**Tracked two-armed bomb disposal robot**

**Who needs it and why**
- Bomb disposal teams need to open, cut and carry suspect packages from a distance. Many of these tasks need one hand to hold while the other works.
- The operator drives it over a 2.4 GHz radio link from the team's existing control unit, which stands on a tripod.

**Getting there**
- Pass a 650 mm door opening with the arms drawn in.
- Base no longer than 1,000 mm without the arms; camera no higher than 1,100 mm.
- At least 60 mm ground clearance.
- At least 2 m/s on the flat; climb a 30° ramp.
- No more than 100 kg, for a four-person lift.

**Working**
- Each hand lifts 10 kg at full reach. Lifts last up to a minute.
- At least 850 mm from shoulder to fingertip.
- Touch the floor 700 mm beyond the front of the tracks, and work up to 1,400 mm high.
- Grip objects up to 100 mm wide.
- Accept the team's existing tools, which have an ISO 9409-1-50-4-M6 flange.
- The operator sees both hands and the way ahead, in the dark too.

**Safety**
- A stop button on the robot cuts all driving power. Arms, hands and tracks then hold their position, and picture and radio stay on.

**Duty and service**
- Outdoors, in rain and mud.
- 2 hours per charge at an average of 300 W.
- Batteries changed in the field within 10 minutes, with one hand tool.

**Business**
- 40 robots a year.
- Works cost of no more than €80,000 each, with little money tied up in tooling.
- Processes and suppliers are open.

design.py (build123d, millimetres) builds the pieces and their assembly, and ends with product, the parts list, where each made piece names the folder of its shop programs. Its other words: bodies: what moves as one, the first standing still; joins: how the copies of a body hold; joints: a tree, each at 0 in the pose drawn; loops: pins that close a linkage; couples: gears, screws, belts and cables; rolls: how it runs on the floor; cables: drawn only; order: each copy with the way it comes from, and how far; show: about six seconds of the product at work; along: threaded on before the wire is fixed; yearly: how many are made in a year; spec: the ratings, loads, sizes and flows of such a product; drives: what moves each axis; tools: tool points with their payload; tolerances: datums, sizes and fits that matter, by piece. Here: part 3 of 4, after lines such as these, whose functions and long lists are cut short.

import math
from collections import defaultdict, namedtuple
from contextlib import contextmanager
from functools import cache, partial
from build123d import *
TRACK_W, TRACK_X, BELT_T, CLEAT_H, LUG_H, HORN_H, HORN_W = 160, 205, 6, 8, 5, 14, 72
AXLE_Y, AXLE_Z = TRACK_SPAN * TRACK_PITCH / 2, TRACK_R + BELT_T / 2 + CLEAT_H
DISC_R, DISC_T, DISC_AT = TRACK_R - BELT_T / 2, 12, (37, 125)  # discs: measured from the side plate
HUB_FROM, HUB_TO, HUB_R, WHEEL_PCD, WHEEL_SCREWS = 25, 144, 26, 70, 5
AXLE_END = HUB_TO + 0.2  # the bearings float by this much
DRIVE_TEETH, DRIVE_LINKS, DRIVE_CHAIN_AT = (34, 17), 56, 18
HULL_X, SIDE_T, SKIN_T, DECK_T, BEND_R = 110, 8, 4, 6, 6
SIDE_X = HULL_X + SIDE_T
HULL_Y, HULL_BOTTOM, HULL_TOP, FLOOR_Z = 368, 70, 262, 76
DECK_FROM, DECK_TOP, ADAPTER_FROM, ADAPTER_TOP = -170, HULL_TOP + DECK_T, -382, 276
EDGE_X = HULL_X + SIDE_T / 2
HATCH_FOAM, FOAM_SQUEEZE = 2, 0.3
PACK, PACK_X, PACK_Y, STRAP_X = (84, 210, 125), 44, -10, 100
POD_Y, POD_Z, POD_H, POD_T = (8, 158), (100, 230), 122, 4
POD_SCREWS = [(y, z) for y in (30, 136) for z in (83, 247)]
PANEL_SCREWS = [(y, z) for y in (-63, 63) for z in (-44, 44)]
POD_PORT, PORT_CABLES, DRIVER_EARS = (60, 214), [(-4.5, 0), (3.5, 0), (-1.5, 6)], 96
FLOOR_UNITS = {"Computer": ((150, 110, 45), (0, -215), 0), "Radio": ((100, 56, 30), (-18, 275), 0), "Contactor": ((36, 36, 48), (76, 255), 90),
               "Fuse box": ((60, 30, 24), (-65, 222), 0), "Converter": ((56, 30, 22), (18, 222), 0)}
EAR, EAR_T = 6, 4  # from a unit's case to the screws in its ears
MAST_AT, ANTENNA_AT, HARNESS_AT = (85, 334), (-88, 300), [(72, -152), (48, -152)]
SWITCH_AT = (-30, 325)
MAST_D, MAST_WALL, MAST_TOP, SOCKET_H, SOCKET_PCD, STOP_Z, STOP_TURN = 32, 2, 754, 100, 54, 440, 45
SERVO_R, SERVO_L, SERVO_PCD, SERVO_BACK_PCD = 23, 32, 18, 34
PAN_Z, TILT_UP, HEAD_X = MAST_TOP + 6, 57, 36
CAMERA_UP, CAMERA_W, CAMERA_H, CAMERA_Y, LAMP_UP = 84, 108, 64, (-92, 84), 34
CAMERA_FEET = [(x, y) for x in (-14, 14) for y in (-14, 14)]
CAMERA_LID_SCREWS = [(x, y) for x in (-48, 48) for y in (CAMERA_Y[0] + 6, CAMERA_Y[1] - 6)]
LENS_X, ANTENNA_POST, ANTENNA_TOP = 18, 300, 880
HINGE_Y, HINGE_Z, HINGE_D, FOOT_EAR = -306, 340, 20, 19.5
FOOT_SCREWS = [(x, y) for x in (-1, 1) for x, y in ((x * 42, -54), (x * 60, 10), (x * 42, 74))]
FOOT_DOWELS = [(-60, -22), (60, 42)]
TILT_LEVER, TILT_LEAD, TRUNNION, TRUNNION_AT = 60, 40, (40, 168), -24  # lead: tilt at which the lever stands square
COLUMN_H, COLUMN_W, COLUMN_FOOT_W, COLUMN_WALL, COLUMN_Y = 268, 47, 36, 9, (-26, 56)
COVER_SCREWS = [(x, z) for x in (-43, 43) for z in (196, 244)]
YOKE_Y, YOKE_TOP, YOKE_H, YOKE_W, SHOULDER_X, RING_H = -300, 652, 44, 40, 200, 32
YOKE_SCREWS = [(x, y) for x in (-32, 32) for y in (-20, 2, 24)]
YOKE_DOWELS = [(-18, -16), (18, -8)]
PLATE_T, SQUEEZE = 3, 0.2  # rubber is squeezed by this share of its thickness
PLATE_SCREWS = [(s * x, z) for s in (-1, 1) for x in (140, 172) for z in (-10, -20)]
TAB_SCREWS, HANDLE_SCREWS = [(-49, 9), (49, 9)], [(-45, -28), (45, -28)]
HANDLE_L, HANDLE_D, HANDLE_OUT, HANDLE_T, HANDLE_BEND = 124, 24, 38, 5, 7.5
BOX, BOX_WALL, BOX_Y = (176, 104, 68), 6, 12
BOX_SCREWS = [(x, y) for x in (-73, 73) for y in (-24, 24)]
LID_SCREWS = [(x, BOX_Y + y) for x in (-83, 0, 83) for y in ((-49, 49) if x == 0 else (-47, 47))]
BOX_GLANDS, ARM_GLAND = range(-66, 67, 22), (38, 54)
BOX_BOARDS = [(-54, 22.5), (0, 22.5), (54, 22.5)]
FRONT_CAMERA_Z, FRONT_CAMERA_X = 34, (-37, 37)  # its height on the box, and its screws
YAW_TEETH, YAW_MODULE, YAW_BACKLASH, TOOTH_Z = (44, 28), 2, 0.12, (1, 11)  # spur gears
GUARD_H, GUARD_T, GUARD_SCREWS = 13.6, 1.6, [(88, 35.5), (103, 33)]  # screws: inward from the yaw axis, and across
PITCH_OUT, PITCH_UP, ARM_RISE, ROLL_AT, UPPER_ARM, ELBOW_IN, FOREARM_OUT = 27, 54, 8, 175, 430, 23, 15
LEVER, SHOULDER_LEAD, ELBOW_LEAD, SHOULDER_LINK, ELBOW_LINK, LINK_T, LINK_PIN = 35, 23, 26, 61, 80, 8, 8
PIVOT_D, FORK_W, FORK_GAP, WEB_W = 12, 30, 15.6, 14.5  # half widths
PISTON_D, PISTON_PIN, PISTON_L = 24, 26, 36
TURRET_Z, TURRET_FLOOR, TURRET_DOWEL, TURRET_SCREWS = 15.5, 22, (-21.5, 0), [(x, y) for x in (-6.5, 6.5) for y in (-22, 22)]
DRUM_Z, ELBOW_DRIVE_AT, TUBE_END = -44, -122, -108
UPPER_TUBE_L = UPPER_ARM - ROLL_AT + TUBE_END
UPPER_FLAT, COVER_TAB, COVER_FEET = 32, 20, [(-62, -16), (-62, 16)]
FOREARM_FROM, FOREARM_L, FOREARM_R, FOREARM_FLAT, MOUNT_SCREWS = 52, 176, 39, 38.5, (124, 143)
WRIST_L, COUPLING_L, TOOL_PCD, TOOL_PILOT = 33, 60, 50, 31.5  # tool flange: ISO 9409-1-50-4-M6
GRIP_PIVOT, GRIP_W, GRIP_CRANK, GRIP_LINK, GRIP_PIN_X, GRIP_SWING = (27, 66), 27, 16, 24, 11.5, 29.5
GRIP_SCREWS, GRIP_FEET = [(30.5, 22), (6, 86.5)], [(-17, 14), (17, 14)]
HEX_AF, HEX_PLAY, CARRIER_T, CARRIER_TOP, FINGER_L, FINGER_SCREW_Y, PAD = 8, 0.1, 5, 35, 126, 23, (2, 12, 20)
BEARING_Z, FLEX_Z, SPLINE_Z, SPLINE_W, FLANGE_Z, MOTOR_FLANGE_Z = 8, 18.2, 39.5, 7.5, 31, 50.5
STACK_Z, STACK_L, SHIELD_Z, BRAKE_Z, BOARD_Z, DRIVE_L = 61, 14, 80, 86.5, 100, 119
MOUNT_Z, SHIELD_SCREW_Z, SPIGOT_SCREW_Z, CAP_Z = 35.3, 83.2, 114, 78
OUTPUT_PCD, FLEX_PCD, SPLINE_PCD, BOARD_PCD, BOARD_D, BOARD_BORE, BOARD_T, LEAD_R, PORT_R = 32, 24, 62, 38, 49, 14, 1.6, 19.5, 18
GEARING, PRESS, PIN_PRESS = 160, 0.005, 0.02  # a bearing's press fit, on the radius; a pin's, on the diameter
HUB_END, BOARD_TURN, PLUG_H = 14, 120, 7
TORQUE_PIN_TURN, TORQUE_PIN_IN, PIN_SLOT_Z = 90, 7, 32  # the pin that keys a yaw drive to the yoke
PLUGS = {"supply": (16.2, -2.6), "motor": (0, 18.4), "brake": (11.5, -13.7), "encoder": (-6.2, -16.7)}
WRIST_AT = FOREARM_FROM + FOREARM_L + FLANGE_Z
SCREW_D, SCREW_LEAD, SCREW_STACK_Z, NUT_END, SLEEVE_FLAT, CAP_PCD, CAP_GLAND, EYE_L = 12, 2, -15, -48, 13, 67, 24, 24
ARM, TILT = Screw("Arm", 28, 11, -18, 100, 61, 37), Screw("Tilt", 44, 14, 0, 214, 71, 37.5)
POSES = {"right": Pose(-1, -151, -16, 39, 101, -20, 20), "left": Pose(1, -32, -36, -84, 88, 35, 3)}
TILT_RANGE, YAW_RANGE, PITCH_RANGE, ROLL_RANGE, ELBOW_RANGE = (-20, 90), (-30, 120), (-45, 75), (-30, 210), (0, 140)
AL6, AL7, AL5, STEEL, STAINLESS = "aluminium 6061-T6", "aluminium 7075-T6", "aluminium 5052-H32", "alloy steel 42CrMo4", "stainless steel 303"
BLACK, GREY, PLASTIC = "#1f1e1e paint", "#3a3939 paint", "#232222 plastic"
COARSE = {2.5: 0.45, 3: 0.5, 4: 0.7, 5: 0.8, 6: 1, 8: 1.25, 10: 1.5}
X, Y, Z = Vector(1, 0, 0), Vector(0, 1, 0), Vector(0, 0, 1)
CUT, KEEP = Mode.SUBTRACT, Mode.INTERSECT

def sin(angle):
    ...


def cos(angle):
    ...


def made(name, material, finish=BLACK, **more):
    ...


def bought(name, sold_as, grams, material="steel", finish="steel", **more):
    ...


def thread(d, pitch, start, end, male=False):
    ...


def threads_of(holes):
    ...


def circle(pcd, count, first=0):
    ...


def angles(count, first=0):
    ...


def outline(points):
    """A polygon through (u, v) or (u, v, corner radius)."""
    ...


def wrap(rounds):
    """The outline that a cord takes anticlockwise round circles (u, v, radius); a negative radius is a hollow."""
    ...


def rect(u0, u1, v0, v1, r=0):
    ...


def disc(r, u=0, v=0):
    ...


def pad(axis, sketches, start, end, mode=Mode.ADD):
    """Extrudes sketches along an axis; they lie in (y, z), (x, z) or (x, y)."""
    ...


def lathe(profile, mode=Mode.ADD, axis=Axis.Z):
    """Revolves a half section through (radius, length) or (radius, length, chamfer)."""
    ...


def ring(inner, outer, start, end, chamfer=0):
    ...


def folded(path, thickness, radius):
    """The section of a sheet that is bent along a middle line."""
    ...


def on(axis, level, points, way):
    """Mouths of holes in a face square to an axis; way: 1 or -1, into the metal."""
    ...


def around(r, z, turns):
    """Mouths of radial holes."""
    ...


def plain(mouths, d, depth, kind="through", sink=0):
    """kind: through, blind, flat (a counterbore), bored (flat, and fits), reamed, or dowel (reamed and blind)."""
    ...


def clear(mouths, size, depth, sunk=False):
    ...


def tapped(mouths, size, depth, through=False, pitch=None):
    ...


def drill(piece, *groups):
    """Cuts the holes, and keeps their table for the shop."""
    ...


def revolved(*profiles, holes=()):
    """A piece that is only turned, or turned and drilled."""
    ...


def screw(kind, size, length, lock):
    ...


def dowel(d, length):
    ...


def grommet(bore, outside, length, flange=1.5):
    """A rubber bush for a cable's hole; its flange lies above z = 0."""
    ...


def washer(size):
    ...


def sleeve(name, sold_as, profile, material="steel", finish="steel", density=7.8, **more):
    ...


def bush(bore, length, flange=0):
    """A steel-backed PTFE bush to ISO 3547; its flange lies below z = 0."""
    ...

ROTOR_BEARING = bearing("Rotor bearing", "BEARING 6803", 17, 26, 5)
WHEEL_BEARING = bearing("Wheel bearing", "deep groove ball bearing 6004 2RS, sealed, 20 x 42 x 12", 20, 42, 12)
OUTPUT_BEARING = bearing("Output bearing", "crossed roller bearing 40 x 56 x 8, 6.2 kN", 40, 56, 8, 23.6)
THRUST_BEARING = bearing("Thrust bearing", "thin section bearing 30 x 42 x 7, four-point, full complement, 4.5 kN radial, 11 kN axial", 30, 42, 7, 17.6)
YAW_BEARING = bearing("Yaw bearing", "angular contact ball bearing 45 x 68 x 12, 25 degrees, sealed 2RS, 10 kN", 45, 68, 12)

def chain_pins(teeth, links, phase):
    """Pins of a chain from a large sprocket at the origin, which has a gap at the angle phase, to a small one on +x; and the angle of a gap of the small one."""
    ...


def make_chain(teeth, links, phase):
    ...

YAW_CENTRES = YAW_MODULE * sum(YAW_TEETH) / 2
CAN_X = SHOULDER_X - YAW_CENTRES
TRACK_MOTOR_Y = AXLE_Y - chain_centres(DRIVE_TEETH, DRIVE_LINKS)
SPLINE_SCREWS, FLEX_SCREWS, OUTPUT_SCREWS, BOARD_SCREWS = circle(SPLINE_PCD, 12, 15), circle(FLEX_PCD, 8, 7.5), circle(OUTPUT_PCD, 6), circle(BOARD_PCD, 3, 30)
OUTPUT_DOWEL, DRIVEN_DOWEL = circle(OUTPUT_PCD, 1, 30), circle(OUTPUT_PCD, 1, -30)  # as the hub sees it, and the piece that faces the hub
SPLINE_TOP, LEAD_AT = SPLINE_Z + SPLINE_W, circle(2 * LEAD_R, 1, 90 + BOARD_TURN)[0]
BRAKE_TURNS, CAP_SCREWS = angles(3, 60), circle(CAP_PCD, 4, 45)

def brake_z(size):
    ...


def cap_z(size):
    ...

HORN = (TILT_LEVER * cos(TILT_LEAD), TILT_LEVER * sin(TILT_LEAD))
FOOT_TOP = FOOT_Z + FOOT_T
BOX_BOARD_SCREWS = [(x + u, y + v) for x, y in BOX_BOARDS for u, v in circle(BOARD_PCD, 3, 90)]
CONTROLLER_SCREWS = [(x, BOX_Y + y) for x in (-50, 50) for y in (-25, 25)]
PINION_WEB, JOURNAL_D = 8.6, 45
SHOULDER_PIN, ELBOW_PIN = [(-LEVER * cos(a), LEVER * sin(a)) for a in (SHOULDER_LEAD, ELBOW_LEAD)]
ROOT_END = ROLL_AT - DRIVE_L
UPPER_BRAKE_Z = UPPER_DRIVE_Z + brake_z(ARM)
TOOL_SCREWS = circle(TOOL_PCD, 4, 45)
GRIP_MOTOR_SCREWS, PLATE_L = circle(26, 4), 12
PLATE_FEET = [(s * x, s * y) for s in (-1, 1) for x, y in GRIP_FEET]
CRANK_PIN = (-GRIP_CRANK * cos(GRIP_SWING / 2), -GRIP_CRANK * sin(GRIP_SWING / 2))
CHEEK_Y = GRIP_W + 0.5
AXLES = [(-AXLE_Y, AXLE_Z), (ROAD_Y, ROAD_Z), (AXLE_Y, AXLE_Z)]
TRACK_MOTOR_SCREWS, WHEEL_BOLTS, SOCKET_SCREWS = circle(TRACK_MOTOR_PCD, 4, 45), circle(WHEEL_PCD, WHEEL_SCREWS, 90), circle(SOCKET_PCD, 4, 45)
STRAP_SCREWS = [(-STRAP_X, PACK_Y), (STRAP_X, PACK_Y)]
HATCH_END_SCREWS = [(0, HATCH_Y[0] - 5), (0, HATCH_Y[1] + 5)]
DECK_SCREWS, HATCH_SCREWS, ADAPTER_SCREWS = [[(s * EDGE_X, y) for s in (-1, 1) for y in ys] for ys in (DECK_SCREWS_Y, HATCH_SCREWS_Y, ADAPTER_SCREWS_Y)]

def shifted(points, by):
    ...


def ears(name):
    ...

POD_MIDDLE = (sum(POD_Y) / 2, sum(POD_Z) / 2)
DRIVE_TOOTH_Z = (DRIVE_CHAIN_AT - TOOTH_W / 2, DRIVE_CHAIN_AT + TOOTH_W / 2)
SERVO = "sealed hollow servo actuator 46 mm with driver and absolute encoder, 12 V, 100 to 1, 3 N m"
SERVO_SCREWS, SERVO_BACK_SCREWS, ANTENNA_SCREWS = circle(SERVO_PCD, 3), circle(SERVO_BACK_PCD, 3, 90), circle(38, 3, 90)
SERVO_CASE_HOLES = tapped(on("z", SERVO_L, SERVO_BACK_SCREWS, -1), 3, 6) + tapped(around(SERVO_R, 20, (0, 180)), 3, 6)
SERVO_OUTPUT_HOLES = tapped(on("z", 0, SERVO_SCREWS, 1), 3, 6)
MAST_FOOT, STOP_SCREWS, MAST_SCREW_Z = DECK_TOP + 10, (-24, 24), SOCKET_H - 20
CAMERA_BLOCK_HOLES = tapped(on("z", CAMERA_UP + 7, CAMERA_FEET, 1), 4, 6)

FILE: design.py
TILT_PATH = [(HEAD_X + SKIN_T / 2, -18), (HEAD_X + SKIN_T / 2, CAMERA_UP - SKIN_T / 2), (-24, CAMERA_UP - SKIN_T / 2)]


@made("Mast socket", AL6)
def make_mast_socket():
    with BuildPart() as piece:
        lathe([(10, 0), (33, 0), (33, 10, 0.8), (21, 10), (21, SOCKET_H, 1.5), (MAST_D / 2 + 0.1, SOCKET_H, 0.6), (MAST_D / 2 + 0.1, 10), (10, 10)])
        drill(piece, clear(on("z", 0, SOCKET_SCREWS, 1), 5, 10), tapped(around(21, MAST_SCREW_Z, (0, 180)), 4, 5.2, True))
    return piece.part


@made("Mast", AL6)
def make_mast():
    length, r = MAST_TOP - MAST_FOOT, MAST_D / 2
    with BuildPart() as piece:
        lathe(ring(r - MAST_WALL, r, 0, length))
        drill(piece, plain(around(r, MAST_SCREW_Z - 10, (0, 180)), 4.2, 2.5), clear(around(r, length - 12, (0, 180)), 3, 2.5), plain(around(r, STOP_Z - MAST_FOOT, [270 + STOP_TURN]), 8, 3),
              plain([m for z in STOP_SCREWS for m in around(r, STOP_Z - MAST_FOOT + z, [270 + STOP_TURN])], 2.3, 2.5))
    return piece.part


@made("Stop housing", "PA12", PLASTIC)
def make_stop_housing():
    """Sits on the mast; the button points to -y."""
    with BuildPart() as piece:
        pad("y", rect(-15, 15, -17, 17, 5), -46, -8)
        pad("y", rect(-9, 9, -30, 30, 4), -19, -12)
        pad("z", disc(MAST_D / 2), -40, 40, CUT)
        pad("y", rect(-12, 12, -13, 13, 3), -43, -5, CUT)
        drill(piece, plain(on("y", -46, [(0, 0)], 1), 16.2, 3), clear(on("y", -19, [(0, z) for z in STOP_SCREWS], 1), 3, 4))
    return piece.part


@bought("Emergency stop", "emergency stop button 16 mm, mushroom 30, two normally closed contacts 3 A", 22, "PA6", "#d8261c plastic", threads=[thread(16, 1, 0, -10, True)])
def make_emergency_stop():
    return revolved([(0, -22), (7.4, -22), (7.4, -10), (8, -10), (8, 0), (11, 0), (11, 4), (7, 4), (7, 9), (15, 9), (15, 14), (11, 18), (0, 19)])


bought("Stop nut", "panel nut M16 x 1", 2, "PA6", PLASTIC, threads=[thread(16, 1, 0, 4)])(partial(revolved, ring(8, 10.5, 0, 4)))


@made("Pan base", AL6)
def make_pan_base():
    r = MAST_D / 2 - MAST_WALL - 0.1
    with BuildPart() as piece:
        lathe([(4, -26), (r, -26, 0.8), (r, -6), (22, -6), (22, 0, 0.6), (4, 0)])
        drill(piece, clear(on("z", 0, SERVO_SCREWS, -1), 3, 26), tapped(around(r, -18, (90, 270)), 3, 6))
    return piece.part


@bought("Camera servo case", SERVO, 150, "aluminium", "black paint", threads=threads_of(SERVO_CASE_HOLES))
def make_camera_servo_case():
    return revolved([(14.1, 1), (SERVO_R, 1), (SERVO_R, SERVO_L), (4, SERVO_L), (4, 9.1), (14.1, 9.1)], holes=SERVO_CASE_HOLES)


@bought("Camera servo output", SERVO, 35, threads=threads_of(SERVO_OUTPUT_HOLES))
def make_camera_servo_output():
    return revolved(ring(4, 14, 0, 9), holes=SERVO_OUTPUT_HOLES)


@made("Pan-tilt head", "PA12", PLASTIC)
def make_pan_tilt_head():
    wall = HEAD_X - SERVO_L
    with BuildPart() as piece:
        pad("x", wrap([(-24, 6, 4), (24, 6, 4), (0, TILT_UP, 28)]), 1 - HEAD_X, HEAD_X - 2)
        pad("z", disc(SERVO_R + 0.2), 0, SERVO_L, CUT)
        pad("x", disc(SERVO_R + 0.2, 0, TILT_UP), wall, HEAD_X, CUT)
        pad("x", disc(22, 0, TILT_UP), 4 - HEAD_X, wall - 4, CUT)
        pad("z", disc(9, -7), SERVO_L, TILT_UP, CUT)
        drill(piece, clear(on("x", wall, shifted(SERVO_BACK_SCREWS, (0, TILT_UP)), -1), 3, 4), plain(on("x", 1 - HEAD_X, shifted(SERVO_BACK_SCREWS, (0, TILT_UP)), 1), 6.5, 3),
              plain(on("x", wall, [(0, TILT_UP)], -1), 9, 4), clear(on("y", -28, [(0, 20)], 1), 3, 56))
    return piece.part


@made("Tilt bracket", AL5)
def make_tilt_bracket():
    """Its origin lies on the tilt axis."""
    with BuildPart() as piece:
        pad("y", folded(TILT_PATH, SKIN_T, BEND_R), -24, 24)
        pad("x", outline([(-24, -18, 16), (24, -18, 16), (24, CAMERA_UP), (-24, CAMERA_UP)]), -30, 50, KEEP)
        drill(piece, plain(on("x", HEAD_X, circle(SERVO_PCD, 3, 90), 1), 3.4, SKIN_T), plain(on("x", HEAD_X, [(0, 0)], 1), 7, SKIN_T), clear(on("z", CAMERA_UP, CAMERA_FEET, -1), 4, SKIN_T))
    return piece.part


@made("Camera housing", "PA12", "#2b2a24 plastic")
def make_camera_housing():
    (front, rear), w, top, lens = CAMERA_Y, CAMERA_W / 2, CAMERA_UP + CAMERA_H, CAMERA_UP + 33
    with BuildPart() as piece:
        pad("z", rect(-w, w, front, rear, 5), CAMERA_UP, top)
        pad("x", outline([(front + 3, LAMP_UP, 4), (front + 46, LAMP_UP, 4), (front + 56, CAMERA_UP), (front + 3, CAMERA_UP)]), 4 - w, w - 4)
        pad("y", disc(29, LENS_X, lens), front - 12, front)
        pad("z", rect(3 - w, w - 3, front + 3, rear - 3, 2), CAMERA_UP + 3, top, CUT)
        pad("z", rect(7 - w, w - 7, front + 9, front + 42, 2), LAMP_UP + 3, CAMERA_UP + 3, CUT)
        pad("z", [disc(4.5, *p) for p in CAMERA_LID_SCREWS], CAMERA_UP + 3, top)
        pad("z", rect(-20, 20, -20, 20, 4), CAMERA_UP + 3, CAMERA_UP + 7)
        pad("y", disc(21, LENS_X, lens), front - 12, front + 3, CUT)
        pad("y", disc(24.5, LENS_X, lens), front - 12, front - 6, CUT)  # room for elastic adhesive
        pad("y", rect(-40.2, 40.2, LAMP_UP + 7.8, LAMP_UP + 26.2, 3), front, front + 7, CUT)
        pad("y", [rect(-44, -20, z, z + 3, 1) for z in range(CAMERA_UP + 12, top - 10, 9)], front, front + 1.2, CUT)
        drill(piece, clear(on("z", CAMERA_UP, CAMERA_FEET, 1), 4, 7), plain(on("z", top, CAMERA_LID_SCREWS, -1), 2.3, 10, "flat"),
              plain(on("y", front + 7, [(0, LAMP_UP + 17)], 1), 6, 2), plain(on("z", CAMERA_UP, [(40, 56)], 1), 7, 3))
    return piece.part


@made("Camera lid", AL5, "#6b6758 paint")
def make_camera_lid():
    with BuildPart() as piece:
        pad("z", rect(-CAMERA_W / 2, CAMERA_W / 2, *CAMERA_Y, 5), 0, 2)
        drill(piece, clear(on("z", 0, CAMERA_LID_SCREWS, 1), 3, 2))
    return piece.part


@bought("Zoom camera", "zoom camera block, 30 x, 1080p, Ethernet, 5 W", 320, "aluminium", "black paint", threads=threads_of(CAMERA_BLOCK_HOLES))
def make_zoom_camera():
    with BuildPart() as piece:
        pad("y", rect(-20, LENS_X + 24, CAMERA_UP + 7, CAMERA_UP + 58, 3), -50, 36)
        pad("y", disc(20, LENS_X, CAMERA_UP + 33), CAMERA_Y[0] + 5, -50)
        drill(piece, CAMERA_BLOCK_HOLES)
    return piece.part


sleeve("Camera window", "glass window 48 x 3, anti-reflection coated", ring(0, 24, 0, 3), "glass", "clear", 2.5)


@bought("Lamp", "LED light bar 80 x 18, 12 V, 6 W", 35, "aluminium", "#c9c6b0 plastic")
def make_lamp():
    with BuildPart() as piece:
        pad("y", rect(-40, 40, LAMP_UP + 8, LAMP_UP + 26, 3), CAMERA_Y[0] + 1, CAMERA_Y[0] + 7)
    return piece.part


@made("Antenna foot", AL6)
def make_antenna_foot():
    return revolved([(8, 0), (25, 0), (25, 6, 0.8), (13, 6), (13, 40, 1), (10.05, 40, 0.5), (10.05, 6), (8, 6)], holes=clear(on("z", 0, ANTENNA_SCREWS, 1), 5, 6))


@made("Antenna post", AL6)
def make_antenna_post():
    return revolved(ring(8, 10, 0, ANTENNA_POST))


@bought("Antenna", "omnidirectional antenna 2.4 GHz, 6 dBi, with spring foot", 140, "PC", PLASTIC)
def make_antenna():
    top = ANTENNA_TOP - DECK_TOP - 6 - ANTENNA_POST
    return revolved([(0, -20), (7.95, -20, 1), (7.95, 0), (11, 0), (11, 16), (9, 20), (9, 50), (13, 76), (13, 110), (8, 160), (6, 190), (6, top - 14), (9.5, top - 12), (9.5, top, 2), (0, top)])


# ---------------------------------------------------------------- putting it together
PLACES, BODIES, ORDER = defaultdict(list), defaultdict(list, base=[]), [[]]
JOINS, JOINTS, LOOPS, COUPLES, DRIVES, TOOLS, CABLES, WHEELS = [], [], [], [], [], [], [], []
WORLD, ROTARY_BOARD = Location(), Pos(0, 0, BOARD_Z) * Rot(0, 0, BOARD_TURN)
GUIDE_TURN = Rot(0, 0, 180 - math.degrees(math.atan2(*PLUGS["supply"][::-1])))  # toward the supply plug of the elbow's board


def point(frame, at=(0, 0, 0)):
    return [round(v, 4) for v in (frame * Pos(*at)).position]


def heading(frame, way):
    return [round(v, 6) for v in (frame * Pos(*way)).position - frame.position]


def at(origin, z_dir, x_dir=None):
    return Location(Plane(origin, x_dir=x_dir, z_dir=z_dir))


def step(names, frame, way, travel):
    ORDER[-1].append({"put": names, "from": heading(frame, way), "travel": travel} if ORDER[-1] else {"put": names})


def copy(piece, body, place):
    PLACES[piece].append(place)
    BODIES[body].append(name := f"{piece}-{len(PLACES[piece])}")
    return name


def put(piece, body, place, way=Z, travel=150, **joins):
    """Adds a copy, which comes from way in its own coordinates; joins: press, glue or weld to other copies."""
    name = copy(piece, body, place)
    if way:
        step([name], place, way, travel)
    else:
        ORDER[-1].append({"put": [name], "in_place": "wound"})
    JOINS.extend([name, other, how] for how, others in joins.items() for other in ([others] if isinstance(others, str) else others))
    return name


def put_unit(parts, place, way=Z, travel=150):
    """The parts of a bought unit, (piece, body) or (piece, body, place), in one step."""
    names = [copy(piece, body, own[0] if own else place) for piece, body, *own in parts]
    step(names, place, way, travel)
    return names


def put_bearing(rings, place, way, housing=None, shaft=None, *, bodies):
    names = put_unit(list(zip(rings, bodies)), place, way)
    JOINS.extend([name, seat, "press"] for name, seat in zip(names, (housing, shaft)) if seat)
    return names


def fasten(kind, size, length, body, frame, mouths, lock="thread lock"):
    for seat, along in mouths:
        put(screw(kind, size, length, lock), body, frame * at(seat, -along), travel=length + 4)


@contextmanager
def group(name, frame=WORLD, way=Z, travel=200):
    ORDER.append([])
    yield
    steps = ORDER.pop()
    ORDER[-1].append({"group": name, "steps": steps}) if len(ORDER) == 1 else ORDER[0].append({"group": name, "steps": steps})
    ORDER[-1].append({"put": ["@" + name], "from": heading(frame, way), "travel": travel})


def joint(name, on_body, moves, frame, axis, span=None, kind="hinge", **more):
    JOINTS.append({"name": name, "type": kind, "on": on_body, "moves": moves, "at": point(frame), "axis": heading(frame, axis), **({"range": [round(v, 2) for v in span]} if span else {}), **more})


def loop(bodies, frame, axis):
    LOOPS.append({"between": bodies, "at": point(frame), "axis": heading(frame, axis)})


def drive(name, by, rated, peak, speed, brake=True):
    DRIVES.append({"joint": name, "by": by, "rated": rated, "peak": peak, "speed": speed, "brake": brake})


def cable(d, *runs, finish="black rubber"):
    """runs: (body, frame, corner, corner, ...). Corners are rounded, and the cable hangs free from one run to the next."""
    through = []
    for body, frame, *corners in runs:
        corners = [Vector(*p) for p in corners]
        legs = [b - a for a, b in zip(corners, corners[1:])]
        room = [leg.length / (1 if k in (0, len(legs) - 1) else 2.05) for k, leg in enumerate(legs)]
        marks = [(corners[0], legs[0])]
        for k, (corner, come, go) in enumerate(zip(corners[1:], legs, legs[1:])):
            back = min(5 * d * math.tan(math.radians(come.get_angle(go)) / 2), room[k], room[k + 1])
            marks += [(corner - come.normalized() * back, come), (corner + go.normalized() * back, go)]
        marks.append((corners[-1], legs[-1]))
        through += [[body, point(frame, p), heading(frame, way.normalized())] for k, (p, way) in enumerate(marks) if not k or (p - marks[k - 1][0]).length > 0.01]
    CABLES.append({"d": d, "finish": finish, "through": through})


def plug(board, name, above=0):
    """The mouth of a socket on a servo board."""
    return tuple(point(board, (*PLUGS[name], BOARD_T + PLUG_H + above)))


def forward(frame, x, z=0):
    """A frame whose z runs along a link's x."""
    return frame * at((x, 0, z), X, Z)


def backward(frame, x, z=0):
    return frame * at((x, 0, z), -X, Z)


def rotary_drive(name, fixed, output, frame, turned, capped, sense=1, pinned=False):
    """Builds a rotary drive; turned is the frame of its output; sense: -1 if the joint's axis points at the motor; pinned: it has a torque pin. Gives its stator and rotor, and its cable tube."""
    spin = f"{name} rotor"
    housing = put("Gear housing", fixed, frame)
    if pinned:
        for seat, along in around(36.48 - TORQUE_PIN_IN, MOUNT_Z, [TORQUE_PIN_TURN]):
            put(dowel(5, 12), fixed, frame * at(seat, -along), travel=15, press=housing)
    with group(f"{name} output", frame, -Z):
        hub = put("Output hub", output, turned)
        put("Output seal", output, turned * Pos(0, 0, 4.05), None)
        put(dowel(5, 12), output, turned * Pos(*OUTPUT_DOWEL[0], -6), -Z, 15, press=hub)
        put_bearing(OUTPUT_BEARING, frame * Pos(0, 0, BEARING_Z), Z, bodies=(fixed, output))
        tube = put("Cable tube", output, turned, glue=hub)
        seat = put("Hub washer", output, turned, glue=hub)  # retaining compound on both its faces shares the peak torque with the screws
        flexspline = put("Flexspline", output, turned, glue=seat)
        fasten("Cap", 3, 12, output, turned, on("z", FLEX_Z + 4, FLEX_SCREWS, -1))
    put("Bearing ring", fixed, frame, -Z, glue=housing)
    put("Circular spline", fixed, frame)
    with group(f"{name} motor", frame, Z):
        case = put("Motor housing", fixed, frame)
        front = put_bearing(ROTOR_BEARING, frame * Pos(0, 0, 51), Z, case, bodies=(fixed, spin))
        winding = put("Rotary motor stator", fixed, frame, glue=case)
        shaft = put("Rotor shaft", spin, frame, press=front[1])
        magnets = put("Rotary motor rotor", spin, frame, glue=shaft)
        generator = put("Wave generator", spin, frame, -Z, glue=shaft)
        rear = put_bearing(ROTOR_BEARING, frame * Pos(0, 0, SHIELD_Z), Z, None, shaft, bodies=(fixed, spin))
        shield = put("End shield", fixed, frame, press=rear[0])
        put(grommet(3, 5, BRAKE_Z - SHIELD_Z, 0), fixed, frame * Pos(*LEAD_AT, BRAKE_Z), travel=10, glue=shield)
        put_unit([("Rotary brake body", fixed), ("Rotary brake disc", spin)], frame)
        put("Motor encoder ring", spin, frame, glue=shaft)
        put("Servo board", fixed, frame * ROTARY_BOARD)
        fasten("Cap", 2.5, 20, fixed, frame, on("z", BOARD_Z + BOARD_T, BOARD_SCREWS, -1))
    fasten("Cap", 3, 16, fixed, frame, on("z", MOTOR_FLANGE_Z, SPLINE_SCREWS, -1))
    put("Output encoder ring", output, turned, glue=tube)
    if capped:
        put("Drive cap", fixed, frame)
        put("Gland", fixed, frame * Pos(0, PORT_R, DRIVE_L + 5), travel=20)
    fasten("Button", 3, 12 if capped else 8, fixed, frame, around(32 if capped else 28, SHIELD_SCREW_Z, angles(3)))
    joint(spin, fixed, spin, frame, Z)
    COUPLES.append({"follows": spin, "drive": name, "ratio": sense * GEARING, "between": [generator, flexspline], "unit": True})
    cable(3, (fixed, frame, (*LEAD_AT, SHIELD_Z - 1), (*LEAD_AT, BOARD_Z)), finish="red silicone")
    rim = lambda r, z: Vector(*PLUGS["brake"]).normalized() * r + Z * z
    cable(0.8, (fixed, frame * ROTARY_BOARD, rim(22.4, -7), rim(25, -7), rim(25, 8.5), (*PLUGS["brake"], 8.5), (*PLUGS["brake"], 5.5)), finish="yellow plastic")
    return [winding, magnets], tube

def screw_core(name, size, fixed, rod, frame, reach):
    """The turning heart of a screw drive, pushed into its housing from behind; reach: where the screw's shoulder stands. Gives its rotor and ball screw."""
    spin = f"{name} rotor"
    with group(f"{name} nut", frame, -Z, 260):
        core = put("Nut sleeve" if size == ARM else "Tilt nut sleeve", spin, frame)
        put_bearing(THRUST_BEARING, frame * Pos(0, 0, -7), Z, None, core, bodies=(fixed, spin))
        put("Shaft circlip", spin, frame, travel=20)
        nut, spindle = put_unit([(f"{size.name} ball nut", spin), (f"{size.name} ball screw", rod, frame * Pos(0, 0, reach))], frame, -Z, 260)
        JOINS.append([nut, core, "glue"])
    put("Bore circlip", fixed, frame * Pos(0, 0, -8.75), -Z)
    magnets = put(f"{size.name} motor rotor", spin, frame, -Z, glue=core)
    put("Screw encoder ring", spin, frame * Pos(0, 0, brake_z(size)), -Z, glue=core)
    joint(spin, fixed, spin, frame, Z)
    COUPLES.append({"follows": spin, "drive": f"{name} screw", "ratio": -360 / SCREW_LEAD, "between": [nut, spindle], "unit": True})
    return magnets, spindle


def screw_brake(name, size, fixed, frame, way):
    """The brake and the encoder's reader; the elbow's carries its servo board too."""
    face = frame * Pos(0, 0, brake_z(size))
    with group(f"{name} brake", face, way):
        body, _ = put_unit([(f"{size.name} brake body", fixed), (f"{size.name} brake disc", f"{name} rotor")], face)
        put("Screw encoder reader", fixed, face, glue=body)
        if way == Z:
            for p in BOARD_SCREWS:
                put("Board spacer", fixed, face * Pos(*p, -size.brake - 6), -Z, 10)
            put("Servo board", fixed, face * Pos(0, 0, -size.brake - 6) * Rot(0, 180, 0))
            fasten("Cap", 2.5, 10, fixed, face, on("z", -size.brake - 6 - BOARD_T, BOARD_SCREWS, 1))


def drum_drive(name, size, fixed, rod, frame, reach):
    """A screw drive in a drum of its own. Gives its stator and rotor, its drum and its ball screw."""
    drum, rear = put("Shoulder drum" if size == ARM else "Tilt drum", fixed, frame), frame * Pos(0, 0, cap_z(size))
    if size == TILT:
        put(bush(SCREW_D, 8), fixed, frame * Pos(0, 0, 4.5), press=drum)
        for seat, along in around(size.outside, TRUNNION_AT, (90, 270)):
            put(bush(12, 6), fixed, frame * at(seat, along), -Z, 10, press=drum)
    magnets, spindle = screw_core(name, size, fixed, rod, frame, reach)
    winding = put(f"{size.name} motor stator", fixed, frame, -Z, glue=drum)
    screw_brake(name, size, fixed, frame, -Z)
    fasten("Button", 3, 12, fixed, frame, around(size.outside, brake_z(size) - size.brake / 2, BRAKE_TURNS))
    cap = put("Drum cap", fixed, rear, -Z)
    fasten("Button", 3, 8, fixed, rear, on("z", -3, CAP_SCREWS, 1))
    put("Small gland", fixed, rear * at((CAP_GLAND, 0, -5), -Z), travel=10)
    put("Tail tube" if size == ARM else "Tilt tail tube", fixed, rear, -Z, press=cap)
    return [winding, magnets], drum, spindle


def crank_pin(lever, turn, pivot):
    """Where a lever's pin stands, in (x, z), when its link has turned about +y."""
    return pivot[0] + lever[0] * cos(turn) + lever[1] * sin(turn), pivot[1] - lever[0] * sin(turn) + lever[1] * cos(turn)


def crosshead(name, piece, frame, slider, start, end, fixed, moved, spindle):
    """The piston and its link, from start to end in (x, z) of frame; slider: the piston's frame."""
    rod, link = f"{name} screw", f"{name} link"
    lie = frame * at((start[0], 0, start[1]), Y, (end[0] - start[0], 0, end[1] - start[1]))
    with group(f"{name} crosshead", slider, Z):
        bar = put(piece, link, lie)
        for x in (0, math.dist(start, end)):
            put(bush(LINK_PIN, LINK_T), link, lie * Pos(x, 0, -LINK_T / 2), press=bar)
        piston = put("Crosshead piston", rod, slider, -Z, glue=spindle)
        put(dowel(LINK_PIN, 22), rod, lie * Pos(0, 0, -11), press=piston)
    joint(rod, fixed, rod, slider, Z, kind="slide")
    joint(link, rod, link, lie, Z)
    loop([link, moved], lie * Pos(math.dist(start, end), 0, 0), Z)
    return lie * Pos(math.dist(start, end), 0, 0)


def web_bushes(web, body, frame, half, size=(PIVOT_D, 9, 20)):
    for s in (-1, 1):
        put(bush(*size), body, frame * at((0, 0, s * half), -s * Z), -Z, 20, press=web)


def pivot(piece, body, frame, half, size=6, length=10, t=1.6):
    put(piece, body, frame * Pos(0, 0, -half), -Z, 2 * half + 5)
    put(f"Large washer M{size}", body, frame * Pos(0, 0, half), travel=10)
    fasten("Button", size, length, body, frame, on("z", half + t, [(0, 0)], -1))


def stand(swing):
    """Where the gripper's nut stands when the fingers have swung so far."""
    x, z = crank_pin(CRANK_PIN, swing, GRIP_PIVOT)
    return z - math.sqrt(GRIP_LINK ** 2 - (x - GRIP_PIN_X) ** 2)


def fingers(swing):
    return {f"{side} grip": round(stand(swing) - stand(pose.swing), 2) for side, pose in POSES.items()}


def gripper(side, hand, frame, swing):
    nut, spindle = f"{side} grip", f"{side} grip spindle"
    tip, z = crank_pin(CRANK_PIN, swing, GRIP_PIVOT), stand(swing)
    halves = [frame, frame * Rot(0, 0, 180)]
    fingers = [(f"{side} finger {k + 1}", half * Pos(GRIP_PIVOT[0], 0, GRIP_PIVOT[1]) * Rot(0, swing, 0)) for k, half in enumerate(halves)]
    put("Gripper half", hand, frame)
    joint(nut, hand, nut, frame * Pos(0, 0, z), Z, (stand(0) - z, stand(GRIP_SWING) - z), "slide")
    with group(f"{side} finger linkage", frame, -Y, 80):
        block = put("Gripper nut", nut, frame * Pos(0, 0, z))
        for half, (finger, place) in zip(halves, fingers):
            link = f"{finger} link"
            lie = half * at((GRIP_PIN_X, 0, z), Y, (tip[0] - GRIP_PIN_X, 0, tip[1] - z))
            plate = put("Gripper link", link, lie * Pos(0, 0, -9.1), -Z, 40)
            pins = [put(dowel(5, 18), link, lie * Pos(x, 0, -9), -Z, 30, press=plate) for x in (0, GRIP_LINK)]
            put("Finger crank", finger, place, Y, 60)
            put("Gripper link", link, lie * Pos(0, 0, 6.1), Z, 40, press=pins)
            joint(finger, hand, finger, place, Y)
            joint(link, nut, link, lie, Z)
            loop([link, finger], lie * Pos(GRIP_LINK, 0, 0), Z)
    put("Gripper half", hand, halves[1], Y, 60)
    for half in halves:
        fasten("Cap", 3, 35, hand, half, on("y", GRIP_W, GRIP_SCREWS, -1))
    for finger, place in fingers:
        put("Finger carrier", finger, place, travel=60)
        put("Finger shaft", finger, place, Y, 70)
        fasten("Button", 5, 8, finger, place, on("y", CHEEK_Y + CARRIER_T, [(0, 0)], -1) + on("y", -CHEEK_Y - CARRIER_T, [(0, 0)], 1))
        blade = put("Finger", finger, place, travel=40)
        fasten("Button", 5, 12, finger, place, on("z", CARRIER_TOP + 5, [(0, -FINGER_SCREW_Y), (0, FINGER_SCREW_Y)], -1))
        put("Finger pad", finger, place * at((PAD[0] - GRIP_PIVOT[0], 0, FINGER_L - PAD[2]), -X, Z), travel=10, glue=blade)
    with group(f"{side} gripper drive", frame, -Z, 80):
        put("Tool plate", hand, frame)
        motor = put_unit([("Gripper motor", hand), ("Gripper spindle", spindle)], frame, -Z, 80)
        fasten("Countersunk", 3, 16, hand, frame, on("z", 0, GRIP_MOTOR_SCREWS, -1))
    fasten("Cap", 4, 20, hand, frame, on("z", -PLATE_L, PLATE_FEET, 1))
    joint(spindle, hand, spindle, frame, Z)
    COUPLES.append({"follows": spindle, "drive": nut, "ratio": -360 / COARSE[8], "between": [motor[1], block]})
    drive(nut, motor, 1900, 3800, 2.5, False)  # the M8 spindle locks itself
    TOOLS.append({"on": blade, "at": point(frame, (0, 0, GRIP_PIVOT[1] + FINGER_L - 20)), "payload_kg": 10})  # with both hands loaded, the base tips beyond about 550 ahead of the shoulders; one figure for all


Arm = namedtuple("Arm", "shoulder root upper fore hand")


def arm_frames(pose):
    shoulder = Pos(pose.side * SHOULDER_X, YOKE_Y, YOKE_TOP) * Rot(0, 0, pose.heading)
    root = shoulder * Pos(PITCH_OUT, 0, PITCH_UP) * Rot(0, -pose.pitch, 0)
    upper = root * Pos(UPPER_ARM, 0, ARM_RISE) * Rot(pose.roll, 0, 0)
    fore = upper * Pos(0, 0, -ELBOW_IN) * Rot(0, pose.bend, 0)
    return Arm(shoulder, root, upper, fore, fore * Pos(WRIST_AT, 0, FOREARM_OUT) * Rot(pose.wrist, 0, 0))


def shoulder(side, pose):
    """The yaw drive and its gears, the spindle and turret, and the pitch drive's drum."""
    body, pinion, s, frame = f"{side} shoulder", f"{side} yaw pinion", pose.side, arm_frames(pose).shoulder
    still = Pos(s * SHOULDER_X, YOKE_Y, YOKE_TOP) * Rot(0, 0, 90 + 90 * s)
    ratio = YAW_TEETH[0] / YAW_TEETH[1]
    mesh = 180 + 180 / YAW_TEETH[1] - ratio * (pose.heading - 90 - 90 * s)
    can = Pos(s * CAN_X, YOKE_Y, YOKE_TOP) * Rot(180, 0, 0) * Rot(0, 0, 90 * s)
    wheel = still * Pos(YAW_CENTRES, 0, 0) * Rot(0, 0, mesh)
    with group(f"{side} yaw drive", WORLD, -Z):
        motor, _ = rotary_drive(pinion, "torso", pinion, can, wheel * Rot(180, 0, 0), True, pinned=True)
        put("Vent plug", "torso", can * Pos(0, 0, DRIVE_L + 5), travel=20)
    fasten("Button", 4, 8, "torso", Pos(0, YOKE_Y, YOKE_TOP), on("y", YOKE_W, [(s * CAN_X, -MOUNT_Z)], -1))
    small = put("Yaw pinion", pinion, wheel, travel=30)
    fasten("Countersunk", 4, 16, pinion, wheel, on("z", PINION_WEB, OUTPUT_SCREWS, -1))
    put_bearing(YAW_BEARING, frame * Pos(0, 0, -12), Z, "Yoke-1", bodies=("torso", body))
    put("Yaw spacer", body, frame, -Z, 30)
    put_bearing(YAW_BEARING, frame * Pos(0, 0, -RING_H), -Z, "Yoke-1", bodies=("torso", body))
    large = put("Yaw spindle", body, frame, travel=60)
    put(dowel(6, 12), body, frame * Pos(*TURRET_DOWEL, TURRET_Z - 6), travel=15, press=large)
    put("Turret", body, frame, travel=30)
    fasten("Cap", 5, 16, body, frame, on("z", TURRET_FLOOR, TURRET_SCREWS, -1))
    for hand, way in (("Left", 1), ("Right", -1)):
        put(f"{hand}-hand chain guard", "torso", still, way * Y, 50)
        fasten("Button", 3, 8, "torso", still, on("z", 3, [(x, way * y) for x, y in GUARD_SCREWS], -1))
    pin = crank_pin(SHOULDER_PIN, -pose.pitch, (PITCH_OUT, PITCH_UP))
    z = pin[1] - math.sqrt(SHOULDER_LINK ** 2 - pin[0] ** 2)
    drum = frame * Pos(0, 0, DRUM_Z) * Rot(0, 0, 180)
    with group(f"{side} pitch drive", WORLD, -Z):
        pitch_motor, neck, spindle = drum_drive(f"{side} pitch", ARM, body, f"{side} pitch screw", drum, z - PISTON_PIN - DRUM_Z)
    JOINS.append([neck, large, "glue"])
    eye = crosshead(f"{side} pitch", "Shoulder link", frame, frame * Pos(0, 0, z - PISTON_PIN), (0, z), pin, body, f"{side} arm root", spindle)
    outward = s * pose.heading + 90 * s
    joint(f"{side} yaw", "torso", body, frame, s * Z, [a - outward for a in YAW_RANGE])
    joint(pinion, "torso", pinion, wheel, Z)
    COUPLES.append({"follows": pinion, "drive": f"{side} yaw", "ratio": -s * ratio, "between": [small, large]})
    drive(f"{side} yaw", motor, 98, 160, 60)  # 64 N m times 44 / 28, at 98 %; the controller limits the peak
    drive(f"{side} pitch", pitch_motor, 138, 275, 45)  # 4 kN on the 35 lever, which shortens to 20 at the ends of the range; one figure for all
    return eye


def arm(side, pose, eye):
    root, upper, fore, hand = [f"{side} {link}" for link in ("arm root", "upper arm", "forearm", "hand")]
    f = arm_frames(pose)
    roll, wrist, tube = backward(f.root, ROLL_AT, ARM_RISE), backward(f.fore, WRIST_AT, FOREARM_OUT), forward(f.upper, ROLL_AT - UPPER_ARM)
    elbow, shell, flange = forward(f.upper, ELBOW_DRIVE_AT), forward(f.fore, FOREARM_FROM, FOREARM_OUT), forward(f.hand, 0)
    pin = crank_pin(ELBOW_PIN, pose.bend, (0, -ELBOW_IN))
    x = pin[0] - math.sqrt(ELBOW_LINK ** 2 - pin[1] ** 2)
    with group(f"{side} upper arm", f.shoulder, (X + 2 * Z).normalized()):
        roll_motor, _ = rotary_drive(f"{side} roll", root, upper, roll, backward(f.upper, ROLL_AT - UPPER_ARM), False, -pose.side)
        with group(f"{side} root", f.root, -X, 30):
            web = put("Arm root", root, f.root)
            put(grommet(5, 10, 6, 0), root, forward(f.root, ROOT_END - 3, ARM_RISE + 6), travel=20, glue=web)
        fasten("Button", 4, 8, root, roll, around(28, SPIGOT_SCREW_Z, angles(6, 30)))
        fasten("Button", 4, 6, root, roll, around(36.48, MOUNT_Z, angles(6)))  # they close the holes that yaw and wrist are mounted by
        web_bushes(web, root, f.root * Rot(90, 0, 0), WEB_W)
        housing = put("Upper arm tube", upper, tube, travel=30)
        fasten("Cap", 4, 14, upper, tube, on("z", 7, OUTPUT_SCREWS, -1))
        put("Cable guide", upper, tube * GUIDE_TURN, glue=housing)
        screw_brake(f"{side} elbow", ARM, upper, elbow, Z)
        fasten("Button", 3, 8, upper, tube, around(32.5, UPPER_BRAKE_Z - ARM.brake / 2, BRAKE_TURNS))
        winding = put("Arm motor stator", upper, elbow, glue=housing)
        with group(f"{side} elbow drive", elbow, Z):
            put("Elbow housing", upper, f.upper)
            magnets, spindle = screw_core(f"{side} elbow", ARM, upper, f"{side} elbow screw", elbow, x - PISTON_PIN - ELBOW_DRIVE_AT)
            elbow_eye = crosshead(f"{side} elbow", "Elbow link", f.upper, forward(f.upper, x - PISTON_PIN), (x, 0), pin, upper, fore, spindle)
        fasten("Button", 4, 10, upper, tube, around(33.5, UPPER_TUBE_L - 5, angles(6, 30)))
        put("Cable cover", upper, f.upper, travel=20)
        fasten("Button", 3, 6, upper, f.upper, on("z", UPPER_FLAT + 2, [(ROLL_AT - UPPER_ARM + COVER_TAB, 0)], -1))
        fasten("Button", 3, 8, upper, f.upper, on("z", UPPER_FLAT + 2, COVER_FEET, -1))
    pivot("Pivot pin", f"{side} shoulder", f.root * Rot(90, 0, 0), FORK_W)
    put(dowel(LINK_PIN, 28), root, eye * Pos(0, 0, -14), travel=35, press=web)

    with group(f"{side} forearm", f.upper, X + Z * -0.4):
        wrist_motor, guide = rotary_drive(f"{side} wrist", fore, hand, wrist, backward(f.hand, 0), True)
        rings = put_unit([("Slip ring case", fore), ("Slip ring rotor", hand)], wrist * Pos(0, 0, DRIVE_L + 5), Z, 40)
        JOINS.append([rings[1], guide, "glue"])
        put("Forearm tube", fore, shell, -Z, 200)
        fasten("Button", 4, 8, fore, wrist, around(FOREARM_R, MOUNT_Z, angles(6)))
        web = put("Forearm bracket", fore, f.fore, -X, 30)
        fasten("Button", 4, 10, fore, shell, around(FOREARM_R, 6, angles(6, 30)))
        web_bushes(web, fore, f.fore * Rot(90, 0, 0), WEB_W)
        put(grommet(4, 7, 8, 0), fore, backward(f.fore, 23, FOREARM_OUT + 22), travel=60, glue=web)
        mount = shell * at((-FOREARM_FLAT, 0, 0), -X, Z)
        put("Accessory mount", fore, mount, travel=20)
        fasten("Button", 4, 12, fore, mount, on("z", 8, [(v, 0) for v in MOUNT_SCREWS], -1))
        face = put("Wrist flange", hand, flange, travel=20)
        fasten("Cap", 4, 14, hand, flange, on("z", 7, OUTPUT_SCREWS, -1))
        put(dowel(6, 12), hand, flange * Pos(0, TOOL_PCD / 2, WRIST_L - 7), travel=20, press=face)
        put("Tool coupling", hand, flange * Pos(0, 0, WRIST_L), travel=20)
        fasten("Cap", 6, 16, hand, flange, on("z", WRIST_L + 7, TOOL_SCREWS, -1))
    pivot("Pivot pin", upper, f.fore * Rot(90, 0, 0), FORK_W)
    put(dowel(LINK_PIN, 28), fore, elbow_eye * Pos(0, 0, -14), travel=35, press=web)
    tool = flange * Pos(0, 0, WRIST_L + COUPLING_L + 2)
    with group(f"{side} gripper", tool, Z, 100):
        gripper(side, hand, tool, pose.swing)
    fasten("Button", 4, 8, hand, tool, around(33, -7, angles(4)))

    inward = -pose.side * pose.roll
    joint(f"{side} pitch", f"{side} shoulder", root, f.root, -Y, [a - pose.pitch for a in PITCH_RANGE])
    joint(f"{side} roll", root, upper, f.upper, -pose.side * X, [a - inward for a in ROLL_RANGE])
    joint(f"{side} elbow", upper, fore, f.fore, Y, [a - pose.bend for a in ELBOW_RANGE])
    joint(f"{side} wrist", fore, hand, f.hand, X)
    drive(f"{side} roll", roll_motor, 64, 120, 60)  # 0.54 N m times 160, at 75 %
    drive(f"{side} elbow", [winding, magnets], 138, 275, 60)  # 4 kN on the 35 lever, which shortens to 13 at the ends of the range; one figure for all
    drive(f"{side} wrist", wrist_motor, 64, 120, 120)


def tilt_frame():
    """The tilt drive hangs from its trunnions, and points at the foot's horn."""
    way = Vector(0, HORN[0] - TRUNNION[0], HORN[1] - TRUNNION[1])
    return Pos(0, HINGE_Y, HINGE_Z) * at((0, *TRUNNION), way, Vector(0, -way.Z, way.Y)) * Pos(0, 0, -TRUNNION_AT), way.length + TRUNNION_AT


def torso():
    hinge, yoke = Pos(0, HINGE_Y, HINGE_Z), Pos(0, YOKE_Y, YOKE_TOP)
    for p in FOOT_DOWELS:
        put(dowel(6, 16), "base", Pos(p[0], HINGE_Y + p[1], ADAPTER_TOP - 8), travel=20, press="Adapter plate-1")
    foot = put("Foot", "base", hinge, travel=30)
    fasten("Cap", 8, 25, "base", hinge, on("z", FOOT_TOP, FOOT_SCREWS, -1))
    web_bushes(foot, "base", hinge * Rot(0, 90, 0), FOOT_EAR, (HINGE_D, 11.5, 30))
    column = put("Column", "torso", hinge, travel=100)
    pivot("Hinge pin", "torso", hinge * Rot(0, 90, 0), COLUMN_FOOT_W, 8, 16, 2)
    frame, reach = tilt_frame()
    eye = frame * Pos(0, 0, reach)
    with group("tilt drive", WORLD, Y, 150):
        motor, _, spindle = drum_drive("tilt", TILT, "tilt drum", "tilt screw", frame, reach - EYE_L)
        head = put("Rod eye", "tilt screw", eye, travel=20, glue=spindle)
        put(bush(10, 15), "tilt screw", eye * at((0, -7.5, 0), Y), travel=25, press=head)
    for s in (-1, 1):
        put("Trunnion", "torso", hinge * at((s * COLUMN_W, *TRUNNION), s * X), travel=20, glue=column)
    put(dowel(10, 35), "base", hinge * at((-17.5, *HORN), X), travel=45, press=foot)
    put("Column cover", "torso", hinge, Y, 50)
    fasten("Button", 3, 8, "torso", hinge, on("y", COLUMN_Y[1] + 3, COVER_SCREWS, -1))
    joint("tilt", "base", "torso", hinge, X, TILT_RANGE)
    joint("tilt trunnion", "torso", "tilt drum", hinge * Pos(0, *TRUNNION), X)
    joint("tilt screw", "tilt drum", "tilt screw", frame, Z, kind="slide")
    loop(["tilt screw", "base"], hinge * Pos(0, *HORN), X)
    drive("tilt", motor, 370, 650, 20)  # 6.2 kN on the 60 lever, which shortens to 25 at the -20 end of the range; one figure for all

    for p in YOKE_DOWELS:
        put(dowel(5, 14), "torso", yoke * Pos(*p, -YOKE_H - 7), travel=20, press=column)
    with group("yoke", WORLD, Z, 60):
        put("Yoke", "torso", yoke)
        eyes = {side: shoulder(side, pose) for side, pose in POSES.items()}
    fasten("Cap", 6, 16, "torso", yoke, on("z", 8 - YOKE_H, YOKE_SCREWS, -1))
    electronics_box(yoke)
    front = yoke * at((0, -YOKE_W, 0), -Y, X)
    put("Front plate", "torso", front, travel=30)
    fasten("Button", 4, 8, "torso", front, on("z", PLATE_T, PLATE_SCREWS + TAB_SCREWS, -1))
    fasten("Button", 4, 12, "torso", front, on("z", PLATE_T, [(-CAN_X, -MOUNT_Z), (CAN_X, -MOUNT_Z)], -1))
    handle = front * Pos(0, HANDLE_SCREWS[0][1], PLATE_T)
    put("Handle bracket", "torso", handle, travel=30)
    fasten("Button", 5, 16, "torso", front, on("z", PLATE_T + HANDLE_T, HANDLE_SCREWS, -1))
    put("Handle bar", "torso", handle * at((-HANDLE_L / 2, 0, HANDLE_OUT), X, Z), X, 40)
    fasten("Button", 6, 12, "torso", handle, [m for s in (-1, 1) for m in on("x", s * (HANDLE_L / 2 + HANDLE_T), [(0, HANDLE_OUT)], -s)])
    for side, pose in POSES.items():
        arm(side, pose, eyes[side])


def electronics_box(yoke):
    box = put("Electronics box", "torso", yoke, travel=30)
    fasten("Button", 5, 12, "torso", yoke, on("z", 5, BOX_SCREWS, -1))
    for p in BOX_BOARD_SCREWS:
        put("Board spacer", "torso", yoke * Pos(*p, 5), travel=80)
    for p in BOX_BOARDS:
        put("Servo board", "torso", yoke * Pos(*p, 11) * Rot(0, 0, 60), travel=80)
    fasten("Cap", 2.5, 12, "torso", yoke, on("z", 11 + BOARD_T, BOX_BOARD_SCREWS, -1))
    for seat, along in on("y", BOX_Y + BOX[1] / 2, [(x, 28) for x in BOX_GLANDS], -1) + [m for s in (-1, 1) for m in on("x", s * BOX[0] / 2, [ARM_GLAND], -s)]:
        put("Gland", "torso", yoke * at(seat, -along), travel=12)
    front = yoke * at((0, -YOKE_W, FRONT_CAMERA_Z), -Y, X)
    put(grommet(3, 5, BRAKE_Z - SHIELD_Z, 0), "torso", front, travel=10, glue=box)
    put("Front camera", "torso", front, travel=30)
    fasten("Button", 4, 8, "torso", front, on("z", 3, [(x, 0) for x in FRONT_CAMERA_X], -1))
    put("Lid gasket", "torso", yoke * Pos(0, 0, BOX[2]), travel=20)
    lid = yoke * Pos(0, 0, BOX[2] + 1 - SQUEEZE)
    with group("box lid", WORLD, Z, 40):
        put("Box lid", "torso", lid)
        put("Arm controller", "torso", lid, -Z, 30)
        fasten("Cap", 2.5, 6, "torso", lid, on("z", -3, CONTROLLER_SCREWS, 1))
    fasten("Button", 3, 10, "torso", lid, on("z", 3.5, LID_SCREWS, -1))


def outward(s, y, z):
    return at((s * SIDE_X, y, z), s * X, Y)


def running_gear(side, s):
    """Axles, motor, wheels, chain, pod and track of one side."""
    discs = {}
    for axle in AXLES:
        frame = outward(s, *axle)
        put("Stub axle", "base", frame, travel=40)
        put(washer(16), "base", frame * Pos(0, 0, -SIDE_T - 3), -Z, 30)
        put("Axle nut", "base", frame * Pos(0, 0, -SIDE_T - 3) * Rot(180, 0, 0), Z, 30)
    rear, frame, shaft = outward(s, *AXLES[2]) * Rot(0, 0, 180), outward(s, TRACK_MOTOR_Y, AXLE_Z), f"{side} track motor"
    turned = rear * Pos(AXLE_Y - TRACK_MOTOR_Y, 0, 0) * Rot(0, 0, chain_pins(DRIVE_TEETH, DRIVE_LINKS, 0)[1])
    motor = [copy("Track motor", "base", frame), copy("Track motor shaft", shaft, turned)]
    ORDER[-1].append({"put": motor, "path": [heading(frame, (0, 0, -38)), [0, 0, 200]]})
    for p in TRACK_MOTOR_SCREWS:
        put("Heavy washer M6", "base", frame * Pos(*p), travel=10)
    fasten("Button", 6, 20, "base", frame, on("z", 3, TRACK_MOTOR_SCREWS, -1))
    small = put("Motor sprocket", shaft, turned, travel=30)
    put("Large washer M6", shaft, turned * Pos(0, 0, 28), travel=10)
    fasten("Button", 6, 12, shaft, turned, on("z", 29.6, [(0, 0)], -1))
    for name, axle in zip(("front", "road", "rear"), AXLES):
        body, frame = f"{side} {name} wheel", outward(s, *axle)
        with group(body, frame, Z, 170):
            hub = put("Wheel hub", body, frame)
            for z, way in ((HUB_FROM, -Z), (HUB_TO - 12, Z)):
                put_bearing(WHEEL_BEARING, frame * Pos(0, 0, z), way, hub, bodies=(body, "base"))
            discs[name] = [put("Road disc" if name == "road" else "Track disc", body, frame * Pos(0, 0, z), way, 40) for z, way in zip(DISC_AT, (-Z, Z))]
            put("Clamp ring", body, frame * Pos(0, 0, DISC_AT[1] + DISC_T), travel=20)
            fasten("Button", 6, 25, body, frame, on("z", DISC_AT[1] + DISC_T + PLATE_T, WHEEL_BOLTS, -1))
            if name == "rear":
                large = put("Chain wheel", body, frame, -Z, 30)
                fasten("Cap", 6, 45, body, frame, on("z", DRIVE_TOOTH_Z[0], WHEEL_BOLTS, 1))
            else:
                put("Clamp ring", body, frame * Pos(0, 0, DISC_AT[0] - PLATE_T), -Z, 20)
                fasten("Button", 6, 25, body, frame, on("z", DISC_AT[0] - PLATE_T, WHEEL_BOLTS, 1))
        put("Large washer M8", "base", frame * Pos(0, 0, AXLE_END), travel=10)
        fasten("Button", 8, 16, "base", frame, on("z", AXLE_END + 2, [(0, 0)], -1))
        joint(body, "base", body, Pos(s * TRACK_X, *axle), X)
    chain = put("Drive chain", "base", rear * Pos(0, 0, DRIVE_CHAIN_AT), None)
    put("Port seal", "base", at((s * EDGE_X + SIDE_T / 2, *POD_PORT), X, Y), travel=15, glue=f"Side plate-{1 if s > 0 else 2}")
    middle = outward(s, *POD_MIDDLE)
    pod = middle * Pos(-POD_MIDDLE[0], -POD_MIDDLE[1], 0)
    put("Side pod", "base", pod)
    fasten("Button", 5, 12, "base", pod, on("z", POD_T, POD_SCREWS, -1))
    panel = middle * Pos(0, 0, POD_H)
    with group(f"{side} panel", panel, Z, 60):
        put("Ribbed panel", "base", panel)
        put("Track driver", "base", panel * Rot(180, 0, 0), travel=30)
        fasten("Button", 4, 8, "base", panel, on("z", -EAR_T, circle(DRIVER_EARS, 2), 1))
    fasten("Button", 4, 12, "base", panel, on("z", 8, PANEL_SCREWS, -1))
    track = put("Track", "base", at((s * TRACK_X, 0, AXLE_Z), X, Y), None)
    joint(shaft, "base", shaft, Pos(s * SIDE_X, TRACK_MOTOR_Y, AXLE_Z), X)
    COUPLES.append({"follows": shaft, "drive": f"{side} rear wheel", "between": [small, large], "belt": chain})
    for name, k in (("front", 0), ("front", 1), ("road", 1)):
        COUPLES.append({"follows": f"{side} {name} wheel", "drive": f"{side} rear wheel", "between": [discs[name][k], discs["rear"][k]], "belt": track})
    WHEELS.append([f"{side} rear wheel", discs["rear"][1]])
    drive(f"{side} rear wheel", motor, 50, 120, 1020)


def hull():
    belly = put("Belly", "base", WORLD)
    for x, way in ((HULL_X, Z), (-SIDE_X, -Z)):
        put("Side plate", "base", at((x, 0, 0), X, Y), way, 30, weld=belly)  # TIG fillet welds
    put("Battery frame", "base", Pos(0, PACK_Y, FLOOR_Z), travel=200)
    for side, s in (("left", 1), ("right", -1)):
        running_gear(side, s)
    for name, (_, place, turn) in FLOOR_UNITS.items():
        put(name, "base", Pos(*place, FLOOR_Z) * Rot(0, 0, turn), travel=200)
        fasten("Button", 4, 8, "base", WORLD, on("z", FLOOR_Z + EAR_T, ears(name), -1))
    for s in (-1, 1):
        put("Battery pack", "base", Pos(s * PACK_X, PACK_Y, FLOOR_Z), travel=200)
    with group("battery strap", WORLD, Z, 200):
        strap = put("Battery strap", "base", Pos(0, PACK_Y, FLOOR_Z + SKIN_T))
        put("Strap pad", "base", Pos(0, PACK_Y, FLOOR_Z + PACK[2]), -Z, glue=strap)
    fasten("Button", 4, 10, "base", WORLD, on("z", FLOOR_Z + SKIN_T + 2, STRAP_SCREWS, -1), "nylon patch")  # undone, like the hatch, at each change of packs
    with group("deck", WORLD, Z, 60):  # deck and adapter plate are bedded in sealant, which is left out
        deck = put("Deck", "base", Pos(0, 0, HULL_TOP))
        put("Main switch", "base", Pos(*SWITCH_AT, DECK_TOP), travel=45)
        put("Switch nut", "base", Pos(*SWITCH_AT, HULL_TOP - 3), -Z, 40)
        for p in (MAST_AT, ANTENNA_AT):
            put(grommet(8, 12, DECK_T), "base", Pos(*p, DECK_TOP), travel=10, glue=deck)
    fasten("Button", 4, 16, "base", WORLD, on("z", DECK_TOP, DECK_SCREWS, -1))
    hatch = Pos(0, 0, DECK_TOP + HATCH_FOAM * (1 - FOAM_SQUEEZE))
    put("Hatch gasket", "base", Pos(0, 0, DECK_TOP), travel=40)
    put("Battery hatch", "base", hatch, travel=40)
    fasten("Button", 4, 20, "base", hatch, on("z", PLATE_T, HATCH_SCREWS, -1), "nylon patch")
    fasten("Button", 4, 10, "base", hatch, on("z", PLATE_T, HATCH_END_SCREWS, -1), "nylon patch")
    for p in HARNESS_AT:
        put("Gland", "base", Pos(*p, DECK_TOP), travel=20)
    put("Adapter plate", "base", Pos(0, 0, HULL_TOP), travel=40)
    fasten("Cap", 4, 25, "base", WORLD, on("z", ADAPTER_TOP, ADAPTER_SCREWS, -1))


def mast():
    socket, pan, stop, aerial = Pos(*MAST_AT, DECK_TOP), Pos(*MAST_AT, PAN_Z), Pos(*MAST_AT, STOP_Z) * Rot(0, 0, STOP_TURN), Pos(*ANTENNA_AT, DECK_TOP)
    tilt, tube = pan * Pos(0, 0, TILT_UP), Pos(*MAST_AT, MAST_FOOT)
    put("Mast socket", "base", socket, travel=30)
    fasten("Button", 5, 16, "base", socket, on("z", 10, SOCKET_SCREWS, -1))
    put("Mast", "base", tube, travel=110)
    fasten("Button", 4, 8, "base", socket, around(21, MAST_SCREW_Z, (0, 180)))
    with group("stop button", stop, -Y, 30):
        put("Stop housing", "base", stop)
        put("Emergency stop", "base", stop * at((0, -46, 0), -Y), travel=30)
        put("Stop nut", "base", stop * at((0, -43, 0), Y), travel=50)
    fasten("Tapping", 2.9, 9.5, "base", stop, on("y", -19, [(0, z) for z in STOP_SCREWS], 1))
    with group("camera head", WORLD, Z, 40):
        put("Pan-tilt head", "camera pan", pan)
        across = pan * Rot(0, 0, 90)
        pan_servo = put_unit([("Camera servo case", "camera pan"), ("Camera servo output", "base")], across, -Z, 40)
        fasten("Button", 3, 10, "camera pan", across, around(28, 20, (0, 180)))
        put("Pan base", "base", across, -Z, 20)
        fasten("Cap", 3, 30, "base", across, on("z", -26, SERVO_SCREWS, 1))
        side = tilt * at((HEAD_X, 0, 0), -X, -Y)
        tilt_servo = put_unit([("Camera servo case", "camera pan"), ("Camera servo output", "camera", side * Rot(0, 0, 90))], side, -Z, 40)
        fasten("Button", 3, 8, "camera pan", side, on("z", SERVO_L + 4, SERVO_BACK_SCREWS, -1))
        with group("camera", WORLD, X, 100):
            shell = put("Camera housing", "camera", tilt)
            ORDER[-1].append({"put": [copy("Zoom camera", "camera", tilt)], "path": [[0, 0, 80]]})
            bracket = put("Tilt bracket", "camera", tilt, -Z, 20)
            put(grommet(4, 7, SKIN_T), "camera", tilt * at((HEAD_X + SKIN_T, 0, 0), X), travel=10, glue=bracket)
            fasten("Button", 4, 16, "camera", tilt, on("z", CAMERA_UP - SKIN_T, CAMERA_FEET, 1))
            put("Camera window", "camera", tilt * at((LENS_X, CAMERA_Y[0] - 6, CAMERA_UP + 33), -Y), travel=20, glue=shell)
            put("Lamp", "camera", tilt, -Y, 20, glue=shell)
            put("Camera lid", "camera", tilt * Pos(0, 0, CAMERA_UP + CAMERA_H), travel=20)
            fasten("Tapping", 2.9, 9.5, "camera", tilt, on("z", CAMERA_UP + CAMERA_H + 2, CAMERA_LID_SCREWS, -1))
        fasten("Button", 3, 8, "camera", side * Rot(0, 0, 90), on("z", -SKIN_T, SERVO_SCREWS, 1))
    fasten("Button", 3, 6, "base", tube, around(MAST_D / 2, MAST_TOP - MAST_FOOT - 12, (0, 180)))
    foot = put("Antenna foot", "base", aerial, travel=30)
    fasten("Button", 5, 12, "base", aerial, on("z", 6, ANTENNA_SCREWS, -1))
    post = put("Antenna post", "base", aerial * Pos(0, 0, 6), travel=50, glue=foot)
    put("Antenna", "base", aerial * Pos(0, 0, 6 + ANTENNA_POST), travel=30, glue=post)
    joint("camera pan", "base", "camera pan", pan, Z, (-180, 180))
    joint("camera tilt", "camera pan", "camera", tilt, X, (-90, 90))
    drive("camera pan", pan_servo, 3, 6, 60, False)
    drive("camera tilt", tilt_servo, 3, 6, 60, False)


bought("Drive chain", f"roller chain 06B-1, simplex, {DRIVE_LINKS} pitches", 210)(partial(make_chain, DRIVE_TEETH, DRIVE_LINKS, 0))
